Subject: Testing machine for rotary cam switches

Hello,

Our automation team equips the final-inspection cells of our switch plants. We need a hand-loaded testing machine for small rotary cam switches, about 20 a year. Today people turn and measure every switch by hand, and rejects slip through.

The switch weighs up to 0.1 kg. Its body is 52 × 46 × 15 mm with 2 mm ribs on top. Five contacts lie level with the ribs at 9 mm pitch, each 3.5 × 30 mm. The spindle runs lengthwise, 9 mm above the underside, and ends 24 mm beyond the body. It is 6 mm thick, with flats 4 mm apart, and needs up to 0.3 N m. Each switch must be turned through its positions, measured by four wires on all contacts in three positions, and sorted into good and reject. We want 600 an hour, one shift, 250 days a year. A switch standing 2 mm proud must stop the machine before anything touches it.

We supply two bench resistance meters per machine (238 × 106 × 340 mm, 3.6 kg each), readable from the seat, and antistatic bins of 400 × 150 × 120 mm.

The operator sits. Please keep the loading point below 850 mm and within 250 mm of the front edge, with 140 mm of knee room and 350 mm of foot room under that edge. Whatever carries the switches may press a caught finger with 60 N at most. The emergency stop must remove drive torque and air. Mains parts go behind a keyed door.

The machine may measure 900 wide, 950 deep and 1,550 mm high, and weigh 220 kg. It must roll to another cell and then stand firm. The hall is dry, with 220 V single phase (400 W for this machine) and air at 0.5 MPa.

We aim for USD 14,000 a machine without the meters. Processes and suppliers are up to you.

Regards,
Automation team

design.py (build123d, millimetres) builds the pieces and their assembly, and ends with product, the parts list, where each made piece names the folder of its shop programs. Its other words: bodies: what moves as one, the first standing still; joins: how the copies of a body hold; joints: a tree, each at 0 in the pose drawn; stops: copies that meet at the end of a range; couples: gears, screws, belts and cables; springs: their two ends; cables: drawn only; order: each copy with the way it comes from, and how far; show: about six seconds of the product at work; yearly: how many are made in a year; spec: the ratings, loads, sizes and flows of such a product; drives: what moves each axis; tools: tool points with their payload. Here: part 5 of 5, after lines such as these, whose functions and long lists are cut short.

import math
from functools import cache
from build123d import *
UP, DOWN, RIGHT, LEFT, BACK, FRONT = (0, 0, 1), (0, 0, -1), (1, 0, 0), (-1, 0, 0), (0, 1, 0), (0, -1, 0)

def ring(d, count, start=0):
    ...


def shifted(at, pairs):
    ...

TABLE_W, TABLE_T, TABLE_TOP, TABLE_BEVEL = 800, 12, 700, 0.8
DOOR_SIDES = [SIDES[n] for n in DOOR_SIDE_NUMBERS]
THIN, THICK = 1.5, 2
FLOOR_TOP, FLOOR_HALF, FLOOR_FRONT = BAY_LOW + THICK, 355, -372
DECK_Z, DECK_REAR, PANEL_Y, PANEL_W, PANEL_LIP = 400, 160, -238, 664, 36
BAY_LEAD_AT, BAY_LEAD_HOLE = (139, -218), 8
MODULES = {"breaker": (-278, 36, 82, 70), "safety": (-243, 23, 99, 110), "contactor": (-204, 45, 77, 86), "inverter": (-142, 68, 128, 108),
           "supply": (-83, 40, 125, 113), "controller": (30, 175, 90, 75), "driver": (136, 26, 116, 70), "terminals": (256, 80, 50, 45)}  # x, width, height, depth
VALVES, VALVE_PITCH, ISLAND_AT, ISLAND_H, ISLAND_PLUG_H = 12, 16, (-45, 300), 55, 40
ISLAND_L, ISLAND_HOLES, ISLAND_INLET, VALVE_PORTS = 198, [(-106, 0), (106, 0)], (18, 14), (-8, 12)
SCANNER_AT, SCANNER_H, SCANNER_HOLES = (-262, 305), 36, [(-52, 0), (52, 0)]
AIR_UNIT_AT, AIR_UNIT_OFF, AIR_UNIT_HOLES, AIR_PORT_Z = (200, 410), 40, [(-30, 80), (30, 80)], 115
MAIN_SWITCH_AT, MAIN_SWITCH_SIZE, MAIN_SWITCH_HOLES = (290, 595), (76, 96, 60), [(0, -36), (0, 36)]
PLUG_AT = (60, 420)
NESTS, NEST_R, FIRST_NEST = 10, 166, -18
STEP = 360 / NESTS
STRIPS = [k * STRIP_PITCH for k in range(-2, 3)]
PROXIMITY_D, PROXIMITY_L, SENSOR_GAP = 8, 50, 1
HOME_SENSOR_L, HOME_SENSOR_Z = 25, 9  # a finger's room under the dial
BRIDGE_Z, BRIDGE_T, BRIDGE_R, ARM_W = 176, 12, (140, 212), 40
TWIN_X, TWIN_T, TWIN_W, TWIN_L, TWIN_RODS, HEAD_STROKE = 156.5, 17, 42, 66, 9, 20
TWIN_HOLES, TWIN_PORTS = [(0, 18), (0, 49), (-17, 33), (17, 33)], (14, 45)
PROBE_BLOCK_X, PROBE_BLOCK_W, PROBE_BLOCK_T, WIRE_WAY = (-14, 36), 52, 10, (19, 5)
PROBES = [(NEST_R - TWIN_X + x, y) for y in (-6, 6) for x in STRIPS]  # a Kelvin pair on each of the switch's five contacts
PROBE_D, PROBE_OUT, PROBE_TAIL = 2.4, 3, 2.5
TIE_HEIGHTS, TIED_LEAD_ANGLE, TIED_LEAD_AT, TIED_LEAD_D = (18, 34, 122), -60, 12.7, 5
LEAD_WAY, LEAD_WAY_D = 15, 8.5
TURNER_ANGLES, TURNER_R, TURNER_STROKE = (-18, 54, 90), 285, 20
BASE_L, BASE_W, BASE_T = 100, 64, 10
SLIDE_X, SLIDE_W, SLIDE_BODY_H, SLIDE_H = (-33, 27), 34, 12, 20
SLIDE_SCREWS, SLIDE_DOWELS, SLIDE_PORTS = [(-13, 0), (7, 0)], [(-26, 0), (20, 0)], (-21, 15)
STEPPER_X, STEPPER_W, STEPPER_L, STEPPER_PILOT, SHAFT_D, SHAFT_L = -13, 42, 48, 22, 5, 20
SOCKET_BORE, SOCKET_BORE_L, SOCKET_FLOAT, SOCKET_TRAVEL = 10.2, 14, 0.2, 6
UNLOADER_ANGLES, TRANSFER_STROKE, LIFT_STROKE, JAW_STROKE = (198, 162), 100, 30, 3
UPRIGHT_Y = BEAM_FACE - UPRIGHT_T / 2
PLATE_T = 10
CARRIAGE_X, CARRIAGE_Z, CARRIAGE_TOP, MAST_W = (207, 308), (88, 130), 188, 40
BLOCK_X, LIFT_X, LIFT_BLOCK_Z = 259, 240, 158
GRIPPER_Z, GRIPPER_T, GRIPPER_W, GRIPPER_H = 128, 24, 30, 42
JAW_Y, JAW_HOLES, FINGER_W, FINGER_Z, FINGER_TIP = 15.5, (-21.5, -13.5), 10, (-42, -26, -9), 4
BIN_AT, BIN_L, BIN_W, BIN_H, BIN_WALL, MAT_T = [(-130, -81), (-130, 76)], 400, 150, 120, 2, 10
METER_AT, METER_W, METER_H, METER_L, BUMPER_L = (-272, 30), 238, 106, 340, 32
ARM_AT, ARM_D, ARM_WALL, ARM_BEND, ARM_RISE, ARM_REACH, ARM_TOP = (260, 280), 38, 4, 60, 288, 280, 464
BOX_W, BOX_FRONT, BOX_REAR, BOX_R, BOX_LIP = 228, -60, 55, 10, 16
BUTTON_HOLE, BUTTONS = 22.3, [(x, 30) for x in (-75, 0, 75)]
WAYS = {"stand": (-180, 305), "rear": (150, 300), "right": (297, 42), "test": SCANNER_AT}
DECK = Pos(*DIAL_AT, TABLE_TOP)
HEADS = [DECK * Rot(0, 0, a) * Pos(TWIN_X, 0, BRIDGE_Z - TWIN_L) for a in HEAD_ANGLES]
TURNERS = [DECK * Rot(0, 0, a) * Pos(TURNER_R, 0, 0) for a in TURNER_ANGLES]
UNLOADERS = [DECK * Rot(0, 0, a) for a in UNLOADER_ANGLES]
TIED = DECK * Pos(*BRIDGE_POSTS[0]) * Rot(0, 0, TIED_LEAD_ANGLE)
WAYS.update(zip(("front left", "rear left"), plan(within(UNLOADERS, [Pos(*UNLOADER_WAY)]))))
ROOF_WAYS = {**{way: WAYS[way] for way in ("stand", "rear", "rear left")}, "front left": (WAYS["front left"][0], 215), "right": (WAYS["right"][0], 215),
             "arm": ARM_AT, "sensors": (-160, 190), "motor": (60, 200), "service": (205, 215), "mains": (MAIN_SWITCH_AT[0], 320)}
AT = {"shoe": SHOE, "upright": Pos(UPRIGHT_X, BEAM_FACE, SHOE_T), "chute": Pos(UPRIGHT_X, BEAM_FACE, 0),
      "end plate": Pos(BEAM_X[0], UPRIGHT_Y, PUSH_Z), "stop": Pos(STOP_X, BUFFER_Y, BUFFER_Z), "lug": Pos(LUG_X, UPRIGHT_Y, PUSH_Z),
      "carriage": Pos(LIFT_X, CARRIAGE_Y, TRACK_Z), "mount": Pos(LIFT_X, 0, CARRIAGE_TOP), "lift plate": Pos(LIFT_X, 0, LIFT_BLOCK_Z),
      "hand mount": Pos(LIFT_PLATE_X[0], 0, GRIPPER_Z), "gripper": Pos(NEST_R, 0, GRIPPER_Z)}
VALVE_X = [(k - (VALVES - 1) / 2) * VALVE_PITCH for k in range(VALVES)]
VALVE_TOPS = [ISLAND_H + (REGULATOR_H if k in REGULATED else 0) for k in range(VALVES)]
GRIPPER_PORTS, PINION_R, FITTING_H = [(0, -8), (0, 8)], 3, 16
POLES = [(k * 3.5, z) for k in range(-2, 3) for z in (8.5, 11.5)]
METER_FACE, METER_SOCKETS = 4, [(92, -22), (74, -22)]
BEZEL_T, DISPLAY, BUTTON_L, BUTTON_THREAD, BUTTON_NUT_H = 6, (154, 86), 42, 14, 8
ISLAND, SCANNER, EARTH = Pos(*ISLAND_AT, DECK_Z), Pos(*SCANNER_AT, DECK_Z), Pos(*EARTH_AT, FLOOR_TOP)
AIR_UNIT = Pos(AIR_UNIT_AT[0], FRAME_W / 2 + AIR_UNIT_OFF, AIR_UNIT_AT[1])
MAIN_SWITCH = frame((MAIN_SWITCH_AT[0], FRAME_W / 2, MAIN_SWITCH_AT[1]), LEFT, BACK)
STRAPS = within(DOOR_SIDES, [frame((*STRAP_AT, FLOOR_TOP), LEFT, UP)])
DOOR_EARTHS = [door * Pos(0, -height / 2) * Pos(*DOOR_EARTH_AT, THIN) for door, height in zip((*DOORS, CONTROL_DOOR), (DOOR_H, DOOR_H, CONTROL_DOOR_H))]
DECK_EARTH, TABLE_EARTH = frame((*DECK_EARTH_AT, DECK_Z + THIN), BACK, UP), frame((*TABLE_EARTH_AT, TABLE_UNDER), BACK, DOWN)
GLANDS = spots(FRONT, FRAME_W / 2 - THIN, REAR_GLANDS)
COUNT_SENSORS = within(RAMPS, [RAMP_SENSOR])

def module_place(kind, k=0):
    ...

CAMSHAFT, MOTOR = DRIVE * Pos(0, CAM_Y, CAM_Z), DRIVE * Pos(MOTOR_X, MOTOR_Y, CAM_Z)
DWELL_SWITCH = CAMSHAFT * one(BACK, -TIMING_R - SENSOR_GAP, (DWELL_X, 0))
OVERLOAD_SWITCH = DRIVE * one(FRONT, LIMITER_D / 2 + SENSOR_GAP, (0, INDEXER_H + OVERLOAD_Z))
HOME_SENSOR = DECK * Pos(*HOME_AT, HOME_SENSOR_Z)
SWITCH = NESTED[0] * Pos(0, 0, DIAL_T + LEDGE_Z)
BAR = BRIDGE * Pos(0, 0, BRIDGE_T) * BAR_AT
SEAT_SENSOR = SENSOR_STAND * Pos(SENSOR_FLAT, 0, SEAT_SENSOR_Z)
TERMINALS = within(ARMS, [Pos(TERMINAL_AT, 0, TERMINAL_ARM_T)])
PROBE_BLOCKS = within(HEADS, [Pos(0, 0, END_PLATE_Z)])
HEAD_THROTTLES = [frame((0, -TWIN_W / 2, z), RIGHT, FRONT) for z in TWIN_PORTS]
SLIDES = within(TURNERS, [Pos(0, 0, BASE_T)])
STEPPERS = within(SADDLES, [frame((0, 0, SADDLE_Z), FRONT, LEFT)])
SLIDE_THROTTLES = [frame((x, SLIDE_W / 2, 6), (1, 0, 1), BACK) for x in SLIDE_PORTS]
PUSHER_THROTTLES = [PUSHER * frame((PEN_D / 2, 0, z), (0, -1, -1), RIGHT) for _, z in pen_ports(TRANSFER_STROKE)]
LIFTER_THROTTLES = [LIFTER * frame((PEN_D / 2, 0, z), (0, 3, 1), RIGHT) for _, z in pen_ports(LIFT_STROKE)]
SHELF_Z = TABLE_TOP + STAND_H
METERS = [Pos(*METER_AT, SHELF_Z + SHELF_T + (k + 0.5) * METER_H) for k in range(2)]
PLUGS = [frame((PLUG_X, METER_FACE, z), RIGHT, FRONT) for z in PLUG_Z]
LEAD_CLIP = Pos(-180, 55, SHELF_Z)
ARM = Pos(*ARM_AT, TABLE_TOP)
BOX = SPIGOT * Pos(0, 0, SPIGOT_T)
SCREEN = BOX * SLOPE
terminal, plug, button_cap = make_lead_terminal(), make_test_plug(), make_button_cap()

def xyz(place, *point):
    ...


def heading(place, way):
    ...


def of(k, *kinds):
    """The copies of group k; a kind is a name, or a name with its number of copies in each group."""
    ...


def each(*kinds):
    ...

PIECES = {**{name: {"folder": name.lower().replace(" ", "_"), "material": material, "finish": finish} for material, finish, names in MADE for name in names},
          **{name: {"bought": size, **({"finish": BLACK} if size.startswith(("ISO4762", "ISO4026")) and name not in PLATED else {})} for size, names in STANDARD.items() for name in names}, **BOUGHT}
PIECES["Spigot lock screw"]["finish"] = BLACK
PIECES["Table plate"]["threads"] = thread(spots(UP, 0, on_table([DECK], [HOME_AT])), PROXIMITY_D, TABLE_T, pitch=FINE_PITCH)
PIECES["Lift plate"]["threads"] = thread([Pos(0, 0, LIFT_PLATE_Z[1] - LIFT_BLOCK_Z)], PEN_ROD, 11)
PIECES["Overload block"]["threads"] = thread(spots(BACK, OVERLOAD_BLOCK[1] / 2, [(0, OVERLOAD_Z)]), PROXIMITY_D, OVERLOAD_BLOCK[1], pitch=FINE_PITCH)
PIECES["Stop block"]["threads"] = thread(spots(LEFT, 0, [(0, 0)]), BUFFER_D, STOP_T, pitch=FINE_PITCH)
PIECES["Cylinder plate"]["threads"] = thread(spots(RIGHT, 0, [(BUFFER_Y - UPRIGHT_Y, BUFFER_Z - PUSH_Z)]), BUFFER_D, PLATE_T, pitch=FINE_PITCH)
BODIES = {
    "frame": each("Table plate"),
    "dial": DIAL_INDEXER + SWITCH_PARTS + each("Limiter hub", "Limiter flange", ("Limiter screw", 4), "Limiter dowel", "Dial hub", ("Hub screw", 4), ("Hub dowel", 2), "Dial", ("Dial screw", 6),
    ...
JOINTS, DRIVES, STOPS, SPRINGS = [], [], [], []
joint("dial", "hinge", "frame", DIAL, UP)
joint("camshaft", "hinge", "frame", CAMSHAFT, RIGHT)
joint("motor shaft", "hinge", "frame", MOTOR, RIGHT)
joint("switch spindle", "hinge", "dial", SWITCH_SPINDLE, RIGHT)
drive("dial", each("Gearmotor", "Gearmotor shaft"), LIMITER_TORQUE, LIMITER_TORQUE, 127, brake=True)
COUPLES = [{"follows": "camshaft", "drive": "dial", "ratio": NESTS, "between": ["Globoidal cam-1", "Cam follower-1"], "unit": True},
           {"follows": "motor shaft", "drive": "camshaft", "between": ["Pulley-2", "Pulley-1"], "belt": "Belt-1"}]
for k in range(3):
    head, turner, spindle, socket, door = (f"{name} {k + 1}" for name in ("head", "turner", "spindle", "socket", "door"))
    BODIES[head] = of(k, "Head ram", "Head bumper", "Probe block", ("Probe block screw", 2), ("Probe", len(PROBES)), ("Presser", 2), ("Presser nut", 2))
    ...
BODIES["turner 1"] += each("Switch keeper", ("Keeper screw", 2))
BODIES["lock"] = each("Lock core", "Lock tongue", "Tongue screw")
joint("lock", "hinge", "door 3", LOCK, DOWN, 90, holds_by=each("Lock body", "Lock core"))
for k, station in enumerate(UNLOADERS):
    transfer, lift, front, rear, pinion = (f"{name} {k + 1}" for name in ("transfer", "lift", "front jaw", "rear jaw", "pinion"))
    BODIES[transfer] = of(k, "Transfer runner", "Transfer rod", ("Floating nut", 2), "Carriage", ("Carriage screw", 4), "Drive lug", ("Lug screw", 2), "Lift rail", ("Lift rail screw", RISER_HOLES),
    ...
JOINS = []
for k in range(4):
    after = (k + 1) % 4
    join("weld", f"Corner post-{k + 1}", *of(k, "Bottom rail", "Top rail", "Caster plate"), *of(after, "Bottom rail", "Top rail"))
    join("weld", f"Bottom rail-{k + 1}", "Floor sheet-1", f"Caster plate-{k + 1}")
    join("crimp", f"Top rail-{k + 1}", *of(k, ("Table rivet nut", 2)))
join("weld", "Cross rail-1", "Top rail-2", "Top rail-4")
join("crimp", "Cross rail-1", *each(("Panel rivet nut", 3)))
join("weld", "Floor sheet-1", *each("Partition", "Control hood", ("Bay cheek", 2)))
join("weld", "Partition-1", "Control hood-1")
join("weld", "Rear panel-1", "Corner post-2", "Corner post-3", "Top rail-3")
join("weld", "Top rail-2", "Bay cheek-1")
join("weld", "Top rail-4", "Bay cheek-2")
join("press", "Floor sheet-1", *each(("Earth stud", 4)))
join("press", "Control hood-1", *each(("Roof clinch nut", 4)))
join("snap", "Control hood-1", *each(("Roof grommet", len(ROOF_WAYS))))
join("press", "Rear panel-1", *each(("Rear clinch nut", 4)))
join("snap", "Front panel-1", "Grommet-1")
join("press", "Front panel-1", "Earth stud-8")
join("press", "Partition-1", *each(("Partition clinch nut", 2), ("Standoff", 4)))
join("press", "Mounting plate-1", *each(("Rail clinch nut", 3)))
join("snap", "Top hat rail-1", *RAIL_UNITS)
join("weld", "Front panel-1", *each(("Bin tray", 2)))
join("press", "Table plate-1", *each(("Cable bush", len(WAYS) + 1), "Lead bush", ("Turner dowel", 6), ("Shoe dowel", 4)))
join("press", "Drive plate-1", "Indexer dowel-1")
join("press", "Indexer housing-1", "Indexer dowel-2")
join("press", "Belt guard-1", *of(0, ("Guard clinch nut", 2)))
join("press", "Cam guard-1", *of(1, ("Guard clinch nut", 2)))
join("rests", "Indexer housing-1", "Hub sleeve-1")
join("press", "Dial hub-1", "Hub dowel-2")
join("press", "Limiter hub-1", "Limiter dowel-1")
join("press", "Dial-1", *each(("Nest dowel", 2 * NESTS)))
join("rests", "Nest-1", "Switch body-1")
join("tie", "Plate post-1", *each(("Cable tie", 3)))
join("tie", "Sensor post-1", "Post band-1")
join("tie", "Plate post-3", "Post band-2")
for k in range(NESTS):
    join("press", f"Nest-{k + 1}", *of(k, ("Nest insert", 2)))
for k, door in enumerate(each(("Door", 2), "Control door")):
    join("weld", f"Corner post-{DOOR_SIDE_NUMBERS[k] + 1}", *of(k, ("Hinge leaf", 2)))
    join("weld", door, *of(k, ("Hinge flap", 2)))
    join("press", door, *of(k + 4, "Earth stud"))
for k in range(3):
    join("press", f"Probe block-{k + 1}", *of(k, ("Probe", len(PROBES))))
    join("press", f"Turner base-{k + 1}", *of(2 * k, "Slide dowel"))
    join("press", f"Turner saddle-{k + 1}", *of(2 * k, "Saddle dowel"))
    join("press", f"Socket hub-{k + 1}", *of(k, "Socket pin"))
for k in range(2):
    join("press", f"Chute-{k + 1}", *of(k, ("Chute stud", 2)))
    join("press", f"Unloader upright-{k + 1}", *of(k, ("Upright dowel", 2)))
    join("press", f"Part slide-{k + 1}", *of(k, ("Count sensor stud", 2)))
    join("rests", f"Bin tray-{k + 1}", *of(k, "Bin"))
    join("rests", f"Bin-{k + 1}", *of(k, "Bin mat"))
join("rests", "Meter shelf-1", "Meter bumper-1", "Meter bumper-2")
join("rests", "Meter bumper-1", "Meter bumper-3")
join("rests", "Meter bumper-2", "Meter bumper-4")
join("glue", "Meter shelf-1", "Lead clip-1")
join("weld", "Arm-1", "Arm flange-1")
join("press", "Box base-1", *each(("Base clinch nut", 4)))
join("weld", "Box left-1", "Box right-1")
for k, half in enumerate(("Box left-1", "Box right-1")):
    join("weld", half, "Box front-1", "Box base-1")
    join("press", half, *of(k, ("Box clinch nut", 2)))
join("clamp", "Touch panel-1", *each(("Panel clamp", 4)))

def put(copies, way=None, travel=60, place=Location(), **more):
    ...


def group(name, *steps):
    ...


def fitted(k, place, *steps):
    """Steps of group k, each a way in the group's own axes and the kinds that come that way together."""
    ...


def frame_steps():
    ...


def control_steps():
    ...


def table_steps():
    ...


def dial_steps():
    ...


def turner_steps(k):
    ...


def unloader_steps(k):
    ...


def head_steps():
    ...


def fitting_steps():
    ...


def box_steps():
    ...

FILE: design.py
def closing_steps():
    steps = [put(each("Meter shelf"), UP), put(each(("Shelf screw", 4)), UP), put(each("Lead clip"), DOWN)]
    steps += [put(of(k, "Meter", ("Meter bumper", 2), "Meter display", "Meter terminal cover", "Red test plug", "Black test plug"), UP) for k in range(2)]
    for k in range(2):
        steps += [group(f"bin {k + 1}", put(of(k, "Bin")), put(of(k, "Bin mat"), UP, BIN_H)), put([f"@bin {k + 1}"], LEFT, BIN_L + 80)]
    steps += [put(each("Mains plug"), BACK)]
    for k, side in enumerate(DOOR_SIDES):
        hinges, earthing = fitted(k, side, (FRONT, ("Hinge flap", 2), ("Hinge leaf", 2))), fitted(k + 4, side, (FRONT, "Earth stud"), (BACK, "Earth lug"), (BACK, "Earth nut"))
        if k < 2:
            leaf, way = fitted(k, side, (None, "Door"), (FRONT, "Door knob"), (BACK, "Knob screw")), [heading(side, (0, -60, 0))]
        else:
            leaf = fitted(0, side, (None, "Control door"), (FRONT, "Lock body", "Lock core"), (BACK, "Lock nut"), (BACK, "Lock tongue"), (BACK, "Tongue screw"))
            way = [[0, 0, -5.5], heading(side, (0, -60, 0))]
        steps += [group(f"door {k + 1}", *leaf, *hinges, *earthing), put([f"@door {k + 1}"], path=way)]
    return steps


ORDER = [*frame_steps(), *control_steps(), *table_steps(), *dial_steps(), *[step for k in range(3) for step in turner_steps(k)], *fitting_steps(),
         *[step for k in (1, 0) for step in unloader_steps(k)], *head_steps(), *box_steps(), *closing_steps()]

# Cables and tubes

CABLES = []
AIR, SIGNAL, POWER, KELVIN, STEPPER_LEAD = "#e9ebe2 plastic", "#9a9c98 rubber", "black rubber", "#d5d6cf rubber", "#46565e rubber"
BOND, TUBE_D, REED_D = "#b9c428 rubber", 4, 2.5
TRUNK_Z, VALVE_RUN_Z, FAN_Z = 600, 515, 360
THROUGH_ROOF = (DECK_Z - 4, FAN_Z)
SLOTS = {way: (iter(ring(18.4, 10)), iter(ring(8.4, 9))) for way in WAYS}
SHARED_SLOTS = {way: iter(ring(15, 5)) for way in ("sensors", "service")}
VALVE_NUMBERS, INPUTS = iter(range(2 * VALVES)), iter(range(35))


def track(place, *points):
    return [(place * Pos(*p)).position for p in points]


def cable(d, finish, *runs, radius=45):
    """Each run is a body with its corners, which are rounded. Between two bodies the last corner hangs free, as the loop."""
    bodies, points = zip(*[(body, Vector(p)) for body, corners in runs for p in corners])
    legs = [b - a for a, b in zip(points, points[1:])]
    cuts = [0, *(radius * math.tan(math.radians(a.get_angle(b) / 2)) for a, b in zip(legs, legs[1:])), 0]
    room = [min(1, leg.length / max(a + b, 1)) for leg, a, b in zip(legs, cuts, cuts[1:])]
    cuts = [cut * min(room[max(k - 1, 0):k + 1]) for k, cut in enumerate(cuts)]
    through = []
    for k, leg in enumerate(legs):
        for end, side in ((k, 1), (k + 1, -1)):
            point = points[end] + leg.normalized() * side * cuts[end]
            if len(set(bodies[end:end + 2])) == 1 and not (through and math.dist(tuple(point), through[-1][1]) < 1):
                through.append([bodies[end], [round(v, 1) for v in point], [round(v, 3) for v in leg.normalized()]])
    CABLES.append({"d": d, "finish": finish, "through": through})


def fixed(d, finish, *stretches, **more):
    cable(d, finish, ("frame", sum(stretches, [])), **more)


def abreast(line, slot):
    """The corners of one cable in a bundle that starts straight down or up along line."""
    line, offset = [Vector(p) for p in line], Vector(*slot)
    corners = [line[0] + offset]
    for a, b, c in zip(line, line[1:], line[2:]):
        along = (b - a).normalized()
        mitre = (along + (c - b).normalized()).normalized()
        corners.append(b + offset - along * offset.dot(mitre) / along.dot(mitre))
        offset -= mitre * 2 * offset.dot(mitre)
    return corners + [line[-1] + offset]


def down(way, d, height, levels=THROUGH_ROOF):
    """From height over the table through a bush, over the bins to the rear, and down to levels; thin leads lie in the middle."""
    at, rear = WAYS[way], ROOF_WAYS.get(way, WAYS[way])
    line = [(*at, TABLE_TOP + height), (*at, TABLE_TOP + 3)]
    if rear != at:
        line += [(*at, TRUNK_Z), (*rear, TRUNK_Z)]
    return abreast(line + [(*rear, z) for z in levels], next(SLOTS[way][d < TUBE_D]))


def inward(way, top, slot=None):
    """From top down through a grommet in the roof of the control compartment."""
    return abreast([(*ROOF_WAYS[way], z) for z in (top, *THROUGH_ROOF)], slot or next(SHARED_SLOTS[way]))


def valve():
    number, side = divmod(next(VALVE_NUMBERS), 2)
    top = VALVE_TOPS[number]
    return track(ISLAND * Pos(VALVE_X[number], VALVE_PORTS[side], top), (0, 0, VALVE_RUN_Z - DECK_Z - top), (0, 0, -5))


def terminal(kind, x, level, k=0):
    """Into a rail unit at x from its middle, from level over its top, or under it if negative."""
    _, _, height, depth = MODULES[kind]
    face = math.copysign(height / 2, -level)
    return track(module_place(kind, k), (x, face - level, depth - 28), (x, face, depth - 28))


def from_rear(kind, x, level=40, k=0):
    corner, end = terminal(kind, x, level, k)
    return [Vector(corner.X, DECK_REAR, corner.Z), corner, end]


def controller_input():
    return from_rear("controller", 4.8 * next(INPUTS) - 81)


def outlet(fitting, reach=28):
    return track(fitting, (8, 0, 7.5), (14, 0, 7.5), (reach, 0, 7.5))


def serve(d, way, height, *runs):
    """A tube from its fitting to the next valve, or a reed switch's lead to the next input."""
    rest = down(way, d, height, [VALVE_RUN_Z]) + valve() if d == TUBE_D else down(way, d, height) + controller_input()
    cable(d, AIR if d == TUBE_D else SIGNAL, *runs, ("frame", rest))


for k, way in ((1, "rear left"), (0, "front left")):
    at, transfer, lift = UNLOADERS[k], f"transfer {k + 1}", f"lift {k + 1}"
    top = CARRIAGE_TOP + PLATE_T
    for fitting, via in zip(PUSHER_THROTTLES, ([(262, -104, 150)], [(205, -84, 176), (262, -116, 160)])):
        serve(TUBE_D, way, 100, ("frame", outlet(at * fitting) + track(at, *via)))
    for x, via in ((205, [(205, -96, 135)]), (104, [(104, -68, 135), (172, -68, 135), (205, -104, 128)])):
        serve(REED_D, way, 80, ("frame", track(at, (x, UPRIGHT_Y - 3.5, 135), *via, (262, -101, 112))))
    for fitting, loop in zip(LIFTER_THROTTLES, ((345, -48, 258), (400, -50, 292))):
        serve(TUBE_D, way, 150, (transfer, outlet(at * fitting) + track(at, loop)))
    for z in (top + 23, top + 54):
        serve(REED_D, way, 140, (transfer, track(at, (LIFT_X + 3.5, 11, z), (LIFT_X + 30, 11, z), (z + 130, -35, z + 12))))
    hand = [(TUBE_D, x, y, GRIPPER_H + 6) for x, y in GRIPPER_PORTS] + [(REED_D, -13.5, y, 32) for y in (-3, 3)]
    for n, (d, x, y, z) in enumerate(hand):
        crest = 270 + 26 * k + 4.5 * n
        serve(d, way, 155, (lift, track(at * AT["gripper"], (x, y, z), (x, y, 70)) + track(at, (NEST_R + x + 8, y, crest - 2))),
              (transfer, track(at, (LIFT_X - 6, 20, crest), (LIFT_X + 30, 14, crest + 2), (404 + 3 * n, -40, crest + 22))))

TURNER_VIAS = [([(8, 152, 70)], [(44, -38, 24), (44, 48, 34), (6, 160, 55)]), ([], [(46, -38, 24), (62, 50, 45)]), ([(80, 40, 66), (80, -70, 66)], [])]
for k, way in ((2, "rear"), (1, "rear"), (0, "right")):
    via, (near, far) = 110 if k else 80, TURNER_VIAS[k]
    for fitting, z in zip(HEAD_THROTTLES, TWIN_PORTS):
        serve(TUBE_D, way, BRIDGE_Z - TWIN_L + z - 15 * bool(k), ("frame", outlet(HEADS[k] * fitting, 45) + track(HEADS[k], (via, -8, z))))
    for z in (20, 48):
        serve(REED_D, way, BRIDGE_Z - TWIN_L + z - 15 * bool(k), ("frame", track(HEADS[k], (2.5, TWIN_W / 2 + 2.5, z), (45, TWIN_W / 2 + 2.5, z), (via, 6, z))))
    for n, fitting in enumerate(SLIDE_THROTTLES):
        serve(TUBE_D, way, 75 - 8 * n, ("frame", outlet(SLIDES[k] * fitting, 24) + track(TURNERS[k], (SLIDE_PORTS[n] + 36, 52, 76 - 8 * n), *[(x, y, z - 8 * n) for x, y, z in near])))
    for n, x in enumerate((-16, 10)):
        serve(REED_D, way, 52 - 4 * n, ("frame", track(TURNERS[k], (x, -SLIDE_W / 2 - 4, BASE_T + 5.5), (x, -38, 22 - 4 * n), *[(x, y, z - 4 * n) for x, y, z in far])))
    plug = track(STEPPERS[k] * Pos(0, STEPPER_W / 2 + 5, 5 - STEPPER_L), (0, 0, 0), (0, 6, 0), (0, 52, -6))
    cable(5, STEPPER_LEAD, (f"turner {k + 1}", plug), ("frame", down(way, 5, 98) + from_rear("driver", 6, 40, k)))

TEST_TRUNK = [(-112, 24, 1130), (-122, 22, SHELF_Z - 7), xyz(LEAD_CLIP, 0, -33, -7), xyz(LEAD_CLIP, 0, 35, -7), (-184, 118, 900), (-180, 194, 842)]
TEST_VIAS = [[(170, 165, 840), (40, 195, 840), (-60, 232, 862)], [(250, 90, 834), (170, 172, 834), (40, 201, 834), (-60, 238, 856)], [(30, 240, 842), (-60, 246, 850)]]
ON_SCANNER = [DECK_Z + SCANNER_H]
for k, loop in enumerate(((52, 30, 22), (82, -50, -8), (66, 12, 12))):
    lanes = sorted((math.copysign(0.6 + n % len(STRIPS), y), x, y) for n, (x, y) in enumerate(PROBES))
    for (lane, x, y), pole in zip(lanes, POLES):
        run = track(PROBE_BLOCKS[k] * Pos(0, 0, PROBE_TAIL - WIRE_WAY[1] - 0.5), (x, y), (x + 5, lane), (PROBE_BLOCK_X[1] + 8, lane))
        cable(1, "#b4321e rubber" if y > 0 else POWER, (f"head {k + 1}", run + track(HEADS[k] * Pos(0, lane, 0), loop)), ("frame", track(TERMINALS[k], (22, *pole), (4.5, *pole))), radius=10)
    fixed(5, KELVIN, track(TERMINALS[k], (-4.5, 0, 10), (-22, 0, 10), (-22, 0, 50)), TEST_VIAS[k], down("test", 5, 130 - 7 * k, ON_SCANNER), radius=18)
for k, meter in enumerate(METERS):
    for n, plug in enumerate(PLUGS):
        fixed(2.5, KELVIN, track(meter * plug * Pos(17, 0, 13), (0, 0, 0), (40 + 6 * n, -4, 0)), abreast(TEST_TRUNK, (3.2 * n - 1.6, 3.2 * k - 1.6)), down("test", 2.5, 100, ON_SCANNER), radius=18)

for k, meter in enumerate(METERS):
    for n, (x, z) in enumerate(METER_SOCKETS):
        behind, hang = METER_L + 38 + 7 * k, (-176 - 7 * n, METER_AT[1] + METER_L + 38 + 7 * k, SHELF_Z - 40)
        fixed(6, POWER if n == 0 else SIGNAL, track(meter, (x, METER_L, z), (x, behind, z)), [hang, (hang[0], hang[1] - 30, 900)], down("stand", 6, 70),
              from_rear("terminals", 10 * k - 30, 75) if n == 0 else controller_input())

POST_LEAD = [(TIED_LEAD_AT + 0.1 + bulge, 0, z) for bulge, z in ((0, 160), (0, 130), (0, 113), (7.6, 97), (7.6, 58), (0, 43), (0, 17))] + [(LEAD_WAY, 0, 1), (LEAD_WAY, 0, -200)]
fixed(TIED_LEAD_D, "#a8402c rubber", track(BAR, (25, 0, -3.5), (42, 0, -3.5)), track(DECK, (232, 6, 168)), track(TIED, *POST_LEAD), inward("service", 460), controller_input(), radius=25)
fixed(3.5, SIGNAL, track(SEAT_SENSOR, (5.5, -4, -16.5), (5.5, -4, -38), (5.5, 38, -38)), [(-150, 196, 752)], down("rear left", 3.5, 60), controller_input(), radius=20)
SENSOR_TAILS = [track(sensor, (0, 0, -length), (0, 0, -length - 18)) for sensor, length in ((HOME_SENSOR, HOME_SENSOR_L), (OVERLOAD_SWITCH, PROXIMITY_L), (DWELL_SWITCH, PROXIMITY_L))]
SENSOR_TAILS += [track(sensor, (25, 0, -3.5), (45, 0, -3.5)) for sensor in COUNT_SENSORS]
for tail, level in zip(SENSOR_TAILS, (None, None, 658, 650, 642)):
    x, y, z = tail[-1]
    rise = [(x, y, level)] if level else []
    across = [(-140, y, level or z)] if x > -120 else []
    fixed(3.5, SIGNAL, tail, rise, across, inward("sensors", level or z), controller_input())
for d, x, z, level, slot, unit in ((8, -115, 8, 492, (-4, 0), ("inverter", 10)), (5, -135, 28, 480, (4.5, 0), ("contactor", 15))):
    start = track(MOTOR, (x, 68, z), (x, 100, z))
    fixed(d, POWER, start, [(start[1].X, start[1].Y, level)], inward("motor", level, slot), from_rear(*unit, 45))

ARM_LINE = track(ARM, (0, -ARM_REACH, ARM_TOP + 76), (0, -ARM_REACH, ARM_TOP - 40), (0, -ARM_REACH, ARM_RISE), (0, 0, ARM_RISE), *[(0, 0, z - TABLE_TOP) for z in THROUGH_ROOF])
START_LEAD, STOP_LEAD, EMERGENCY_LEAD, RESET_LEAD = (track(BOX, (x, BOX_FRONT + BUTTON_L, z), (x, 42, z), (x, 42, z + 45)) for x, z in BUTTONS + shifted(BUTTONS[0], [(5, 0)]))
PANEL_LEADS = [  # size; start; place in the arm; unit, terminal and level
    (6, track(SCREEN, (0, 45, -30), (0, 45, -63)), (0, -4.5), ("controller", 44, -45)), (4, START_LEAD, (-5.2, 0), ("controller", 60, -45)), (4, STOP_LEAD, (0, 5.2), ("controller", 76, -45)),
    (4, EMERGENCY_LEAD, (5.2, 0), ("safety", 8, 62)), (3, RESET_LEAD, (0, 0.6), ("safety", 3, 56))]
for d, start, slot, end in PANEL_LEADS:
    fixed(d, SIGNAL, start, abreast(ARM_LINE, slot), from_rear(*end), radius=ARM_BEND)

AIR_GLAND, LEAD_GLAND, MAINS_GLAND = GLANDS
CORD_GRIP = MAIN_SWITCH * Pos(0, -MAIN_SWITCH_SIZE[1] / 2 - 20, MAIN_SWITCH_SIZE[2] / 2)
fixed(8, POWER, [(*PLUG_AT, 16), (PLUG_AT[0] + 60, PLUG_AT[1], 16), (PLUG_AT[0] + 140, PLUG_AT[1], 4), (364, PLUG_AT[1], 4), (364, 405, 440)], track(CORD_GRIP, (0, -45), (0, 0)), radius=40)
fixed(8, POWER, track(MAINS_GLAND, (0, 0, -8)), inward("mains", MAIN_SWITCH_AT[1], (0, 0))[:2], [(*ROOF_WAYS["mains"], 186)], terminal("terminals", 1, -54), radius=28)
fixed(5, POWER, from_rear("terminals", -9, -76)[::-1], from_rear("breaker", 0, -60), radius=25)
fixed(8, "#d9d48a rubber", [(-514, -313, 4), (-432, -185, 4), (250, 392, 4), (346, 392, 4), (346, 392, 400)], track(AIR_UNIT, (56, 0, 50), (56, 0, AIR_PORT_Z), (22, 0, AIR_PORT_Z)), radius=34)
inlet = ISLAND * Pos(ISLAND_L / 2 + 6, *ISLAND_INLET)
fixed(8, AIR, track(AIR_UNIT, (-60, 0, AIR_PORT_Z), (-100, 0, AIR_PORT_Z)), track(AIR_GLAND, (0, 0, -8), (0, 0, 55.5)), track(inlet, (40, 0), (0, 0)), radius=30)
fixed(7, SIGNAL, track(ISLAND * Pos(-ISLAND_L / 2 - 8, ISLAND_INLET[0], ISLAND_PLUG_H), (0, 0, 0), (0, 0, 40)), inward("sensors", 480, (0, 0)), from_rear("controller", -50, -50), radius=35)
fixed(5, SIGNAL, track(SCANNER, (45, 0, 26)), inward("stand", DECK_Z + 26, (-9, 0)), controller_input(), radius=20)
fixed(5, SIGNAL, track(AIR_UNIT, (-42, 0, 175)), track(LEAD_GLAND, (0, 0, -AIR_UNIT_OFF - THIN), (0, 0, -8), (0, 0, 45)), inward("service", 570), from_rear("terminals", 10, 45), radius=25)
fixed(4, BOND, track(EARTH, (17, 0, 3), (45, 0, 3)), terminal("terminals", 10, -70))
fixed(4, BOND, track(DECK_EARTH, (17, 0, 3), (40, 0, 3), (70, 0, 35)), inward("service", 440), from_rear("terminals", -20, 61))
fixed(4, BOND, track(TABLE_EARTH, (17, 0, 3), (45, 0, 3), (45, 0, 30)), inward("service", 560), from_rear("terminals", 38, 40))
for k, (strap, stud) in enumerate(zip(STRAPS, DOOR_EARTHS)):  # 310 long; the wide open door takes 280
    cable(4, BOND, ("frame", track(strap, (17, 0, 3), (38, 0, 3), (165, 0, 95))), (f"door {k + 1}", track(stud, (95, -25, 12), (38, 0, 3), (17, 0, 3))), radius=25)
fixed(3, "#e8dc9a rubber", from_rear("terminals", 30, 60)[::-1], inward("service", 425)[::-1],
      [(*BAY_LEAD_AT, 425), (*BAY_LEAD_AT, DECK_Z + 4), (*BAY_LEAD_AT, DECK_Z - 30), (150, -228, 310), (180, -250, 190), (206, -275, FLOOR_TOP + 2)])
RAIL_WIRING = [  # size; from, to; level over or under the units
    (5, ("breaker", -10), ("contactor", -10), 58), (5, ("breaker", 0), ("supply", -10), 80), (5, ("breaker", 10), ("terminals", -10), 88), (5, ("contactor", 10), ("inverter", -15), -62),
    (4, ("contactor", 17), ("inverter", 0), -42), (3, ("safety", -2), ("inverter", -25), 26), (3, ("safety", -7), ("contactor", 5), 18),
    (4, ("supply", 10), ("terminals", 22), -46), (4, ("terminals", 30), ("controller", -75), -42), (4, ("supply", 0), ("safety", 8), -50),
    (3, ("safety", -8), ("contactor", -10), -30), (3, ("safety", -3), ("terminals", -20), -58), (3, ("safety", 2), ("controller", -82), -66),
    (3, ("inverter", 20), ("controller", -65), -34), *[(3, ("terminals", 4 * k - 36), ("driver", 6, k), -22 - 4 * k) for k in range(3)], *[(3, ("controller", 4 * k + 20), ("driver", -6, k), -34 - 4 * k) for k in range(3)]]
EARTH_WIRING = [(4, ("inverter", 28), ("terminals", 16), 48), (4, ("supply", 16), ("terminals", 23), 62)]
for wire in RAIL_WIRING + EARTH_WIRING:
    d, (kind, x), (other, other_x, *k), level = wire
    start = terminal(kind, x, level + math.copysign(max(0, 58 - MODULES[kind][2] / 2), level) * (level < 0))[::-1]
    corner, end = terminal(other, other_x, level, *k)
    fixed(d, BOND if wire in EARTH_WIRING else POWER if d == 5 else "#1f3f8f rubber", start, [(corner.X, corner.Y, start[1].Z), end])


def all_of(name, count, value):
    return {f"{name} {k + 1}": value for k in range(count)}


SHOW = [
    {"move": {"turner 1": TURNER_STROKE, "socket 1": SOCKET_TRAVEL, "spindle 1": -45, **all_of("lift", 2, LIFT_STROKE)}, "seconds": 0.4},
    {"move": {"spindle 1": 0, **all_of("front jaw", 2, JAW_STROKE)}, "seconds": 0.3},
    {"move": {"socket 1": 0}, "seconds": 0.1},
    {"move": {"spindle 1": 180, "switch spindle": 180}, "seconds": 0.5},
    {"move": {"turner 1": 0, **all_of("lift", 2, 0)}, "seconds": 0.3},
    {"move": {"dial": STEP, **all_of("transfer", 2, TRANSFER_STROKE)}, "seconds": 0.6},
    {"move": {"head 1": HEAD_STROKE, **all_of("lift", 2, LIFT_STROKE)}, "seconds": 0.3},
    {"move": all_of("front jaw", 2, 0), "seconds": 0.2},
    {"move": {"head 1": 0, **all_of("lift", 2, 0)}, "seconds": 0.3},
    {"move": {"dial": 2 * STEP, **all_of("transfer", 2, 0)}, "seconds": 0.6},
    {"move": {"head 2": HEAD_STROKE, "head 3": HEAD_STROKE, **all_of("turner", 3, TURNER_STROKE), **all_of("lift", 2, LIFT_STROKE)}, "seconds": 0.4},
    {"move": {"spindle 1": 540, "spindle 2": 360, "spindle 3": 360, "switch spindle": 540}, "seconds": 1.0},
    {"move": {**all_of("head", 3, 0), **all_of("turner", 3, 0), **all_of("lift", 2, 0)}, "seconds": 0.4},
    {"move": {"dial": 3 * STEP}, "seconds": 0.6},
]

product = {
    "name": "Rotary switch testing machine",
    "yearly": 20,
    "pieces": PIECES,
    "bodies": BODIES,
    "joins": JOINS,
    "joints": JOINTS,
    "stops": STOPS,
    "springs": SPRINGS,
    "couples": COUPLES,
    "drives": DRIVES,
    "tools": [{"on": "Nest-1", "at": xyz(SWITCH), "payload_kg": 0.1}, *[{"on": f"Gripper-{k + 1}", "at": xyz(station * AT["gripper"], 0, 0, FINGER_Z[0] + 4), "payload_kg": 0.1} for k, station in enumerate(UNLOADERS)]],
    # Rails: 220 V, 10 A from the cord through main switch, the strip's incoming terminals and breaker to meters, supply, contactor and inverter; 3 x 220 V, 1.6 A from the inverter;
    #   24 V, 5 A from the supply through the strip's fuses to controller, panel, scanner and sensors; 24 V, 3 A from the safety relay to drivers, valves and dump valve;
    #   air, 0.5 MPa, from the hose through the air unit outside the cabinet to the valve island on the control compartment's roof;
    #   four regulators there bring it down to 0.2 MPa for transfers and lifts.
    # Earth: the cord's third core passes the main switch unswitched and ends on the terminal strip; from there to frame, deck, table, supply and inverter,
    #   on to the motor by its cable's fourth core, and by a strap to each door; the thin lead in the bay is for an antistatic mat.
    # The dial steps once at each press of the green button, and only with every cylinder home. Heat: 50 W warm the control compartment's walls by 12 K.
    # Gear motor, 0.7 A: inverter, 8 mm cable. Its spring brake, 220 V: the contactor's third pole and the inverter's relay in series, 5 mm cable.
    # Steppers, 2 A, with their encoders: a driver each, one 5 mm hybrid cable. Cylinders: a valve and two 4 mm tubes each.
    # 24 reed switches, dwell and overload switch, home, part, seat and two count sensors, start and stop button: a controller input and a lead each.
    #   A switch that stands proud stops the dial before the first turner. A count sensor that stays covered, or a full count, calls for the bin.
    # Pressure switch and dump valve: 5 mm cable to the terminal strip. Valves: 12 outputs, 7 mm multipole cable.
    # Emergency stop: two channels through the arm to the safety relay. It takes the torque off the inverter, drops the contactor, and with it the brake,
    #   cuts drivers, valves and dump valve, and tells the controller. It comes on again only by the green button's second contact, and only if the
    #   contactor has opened; the air then rises slowly, the cylinders creep home, and a second press starts the dial.
    # Touch panel: serial line and 24 V in one cable through the arm. Meters: a mains cord and a handler cable each.
    # Probes: ten wires a head to its terminal, and a 10-core cable on to the scanner, which puts any two contacts on either meter's Kelvin leads.
    "cables": CABLES,
    "order": ORDER,
    "show": SHOW,
    # The mass is an estimate for a machine with a steel table.
    "spec": {"grams": 195000, "size": [806, 861, 1393], "volts": 220, "watts": 400},
}
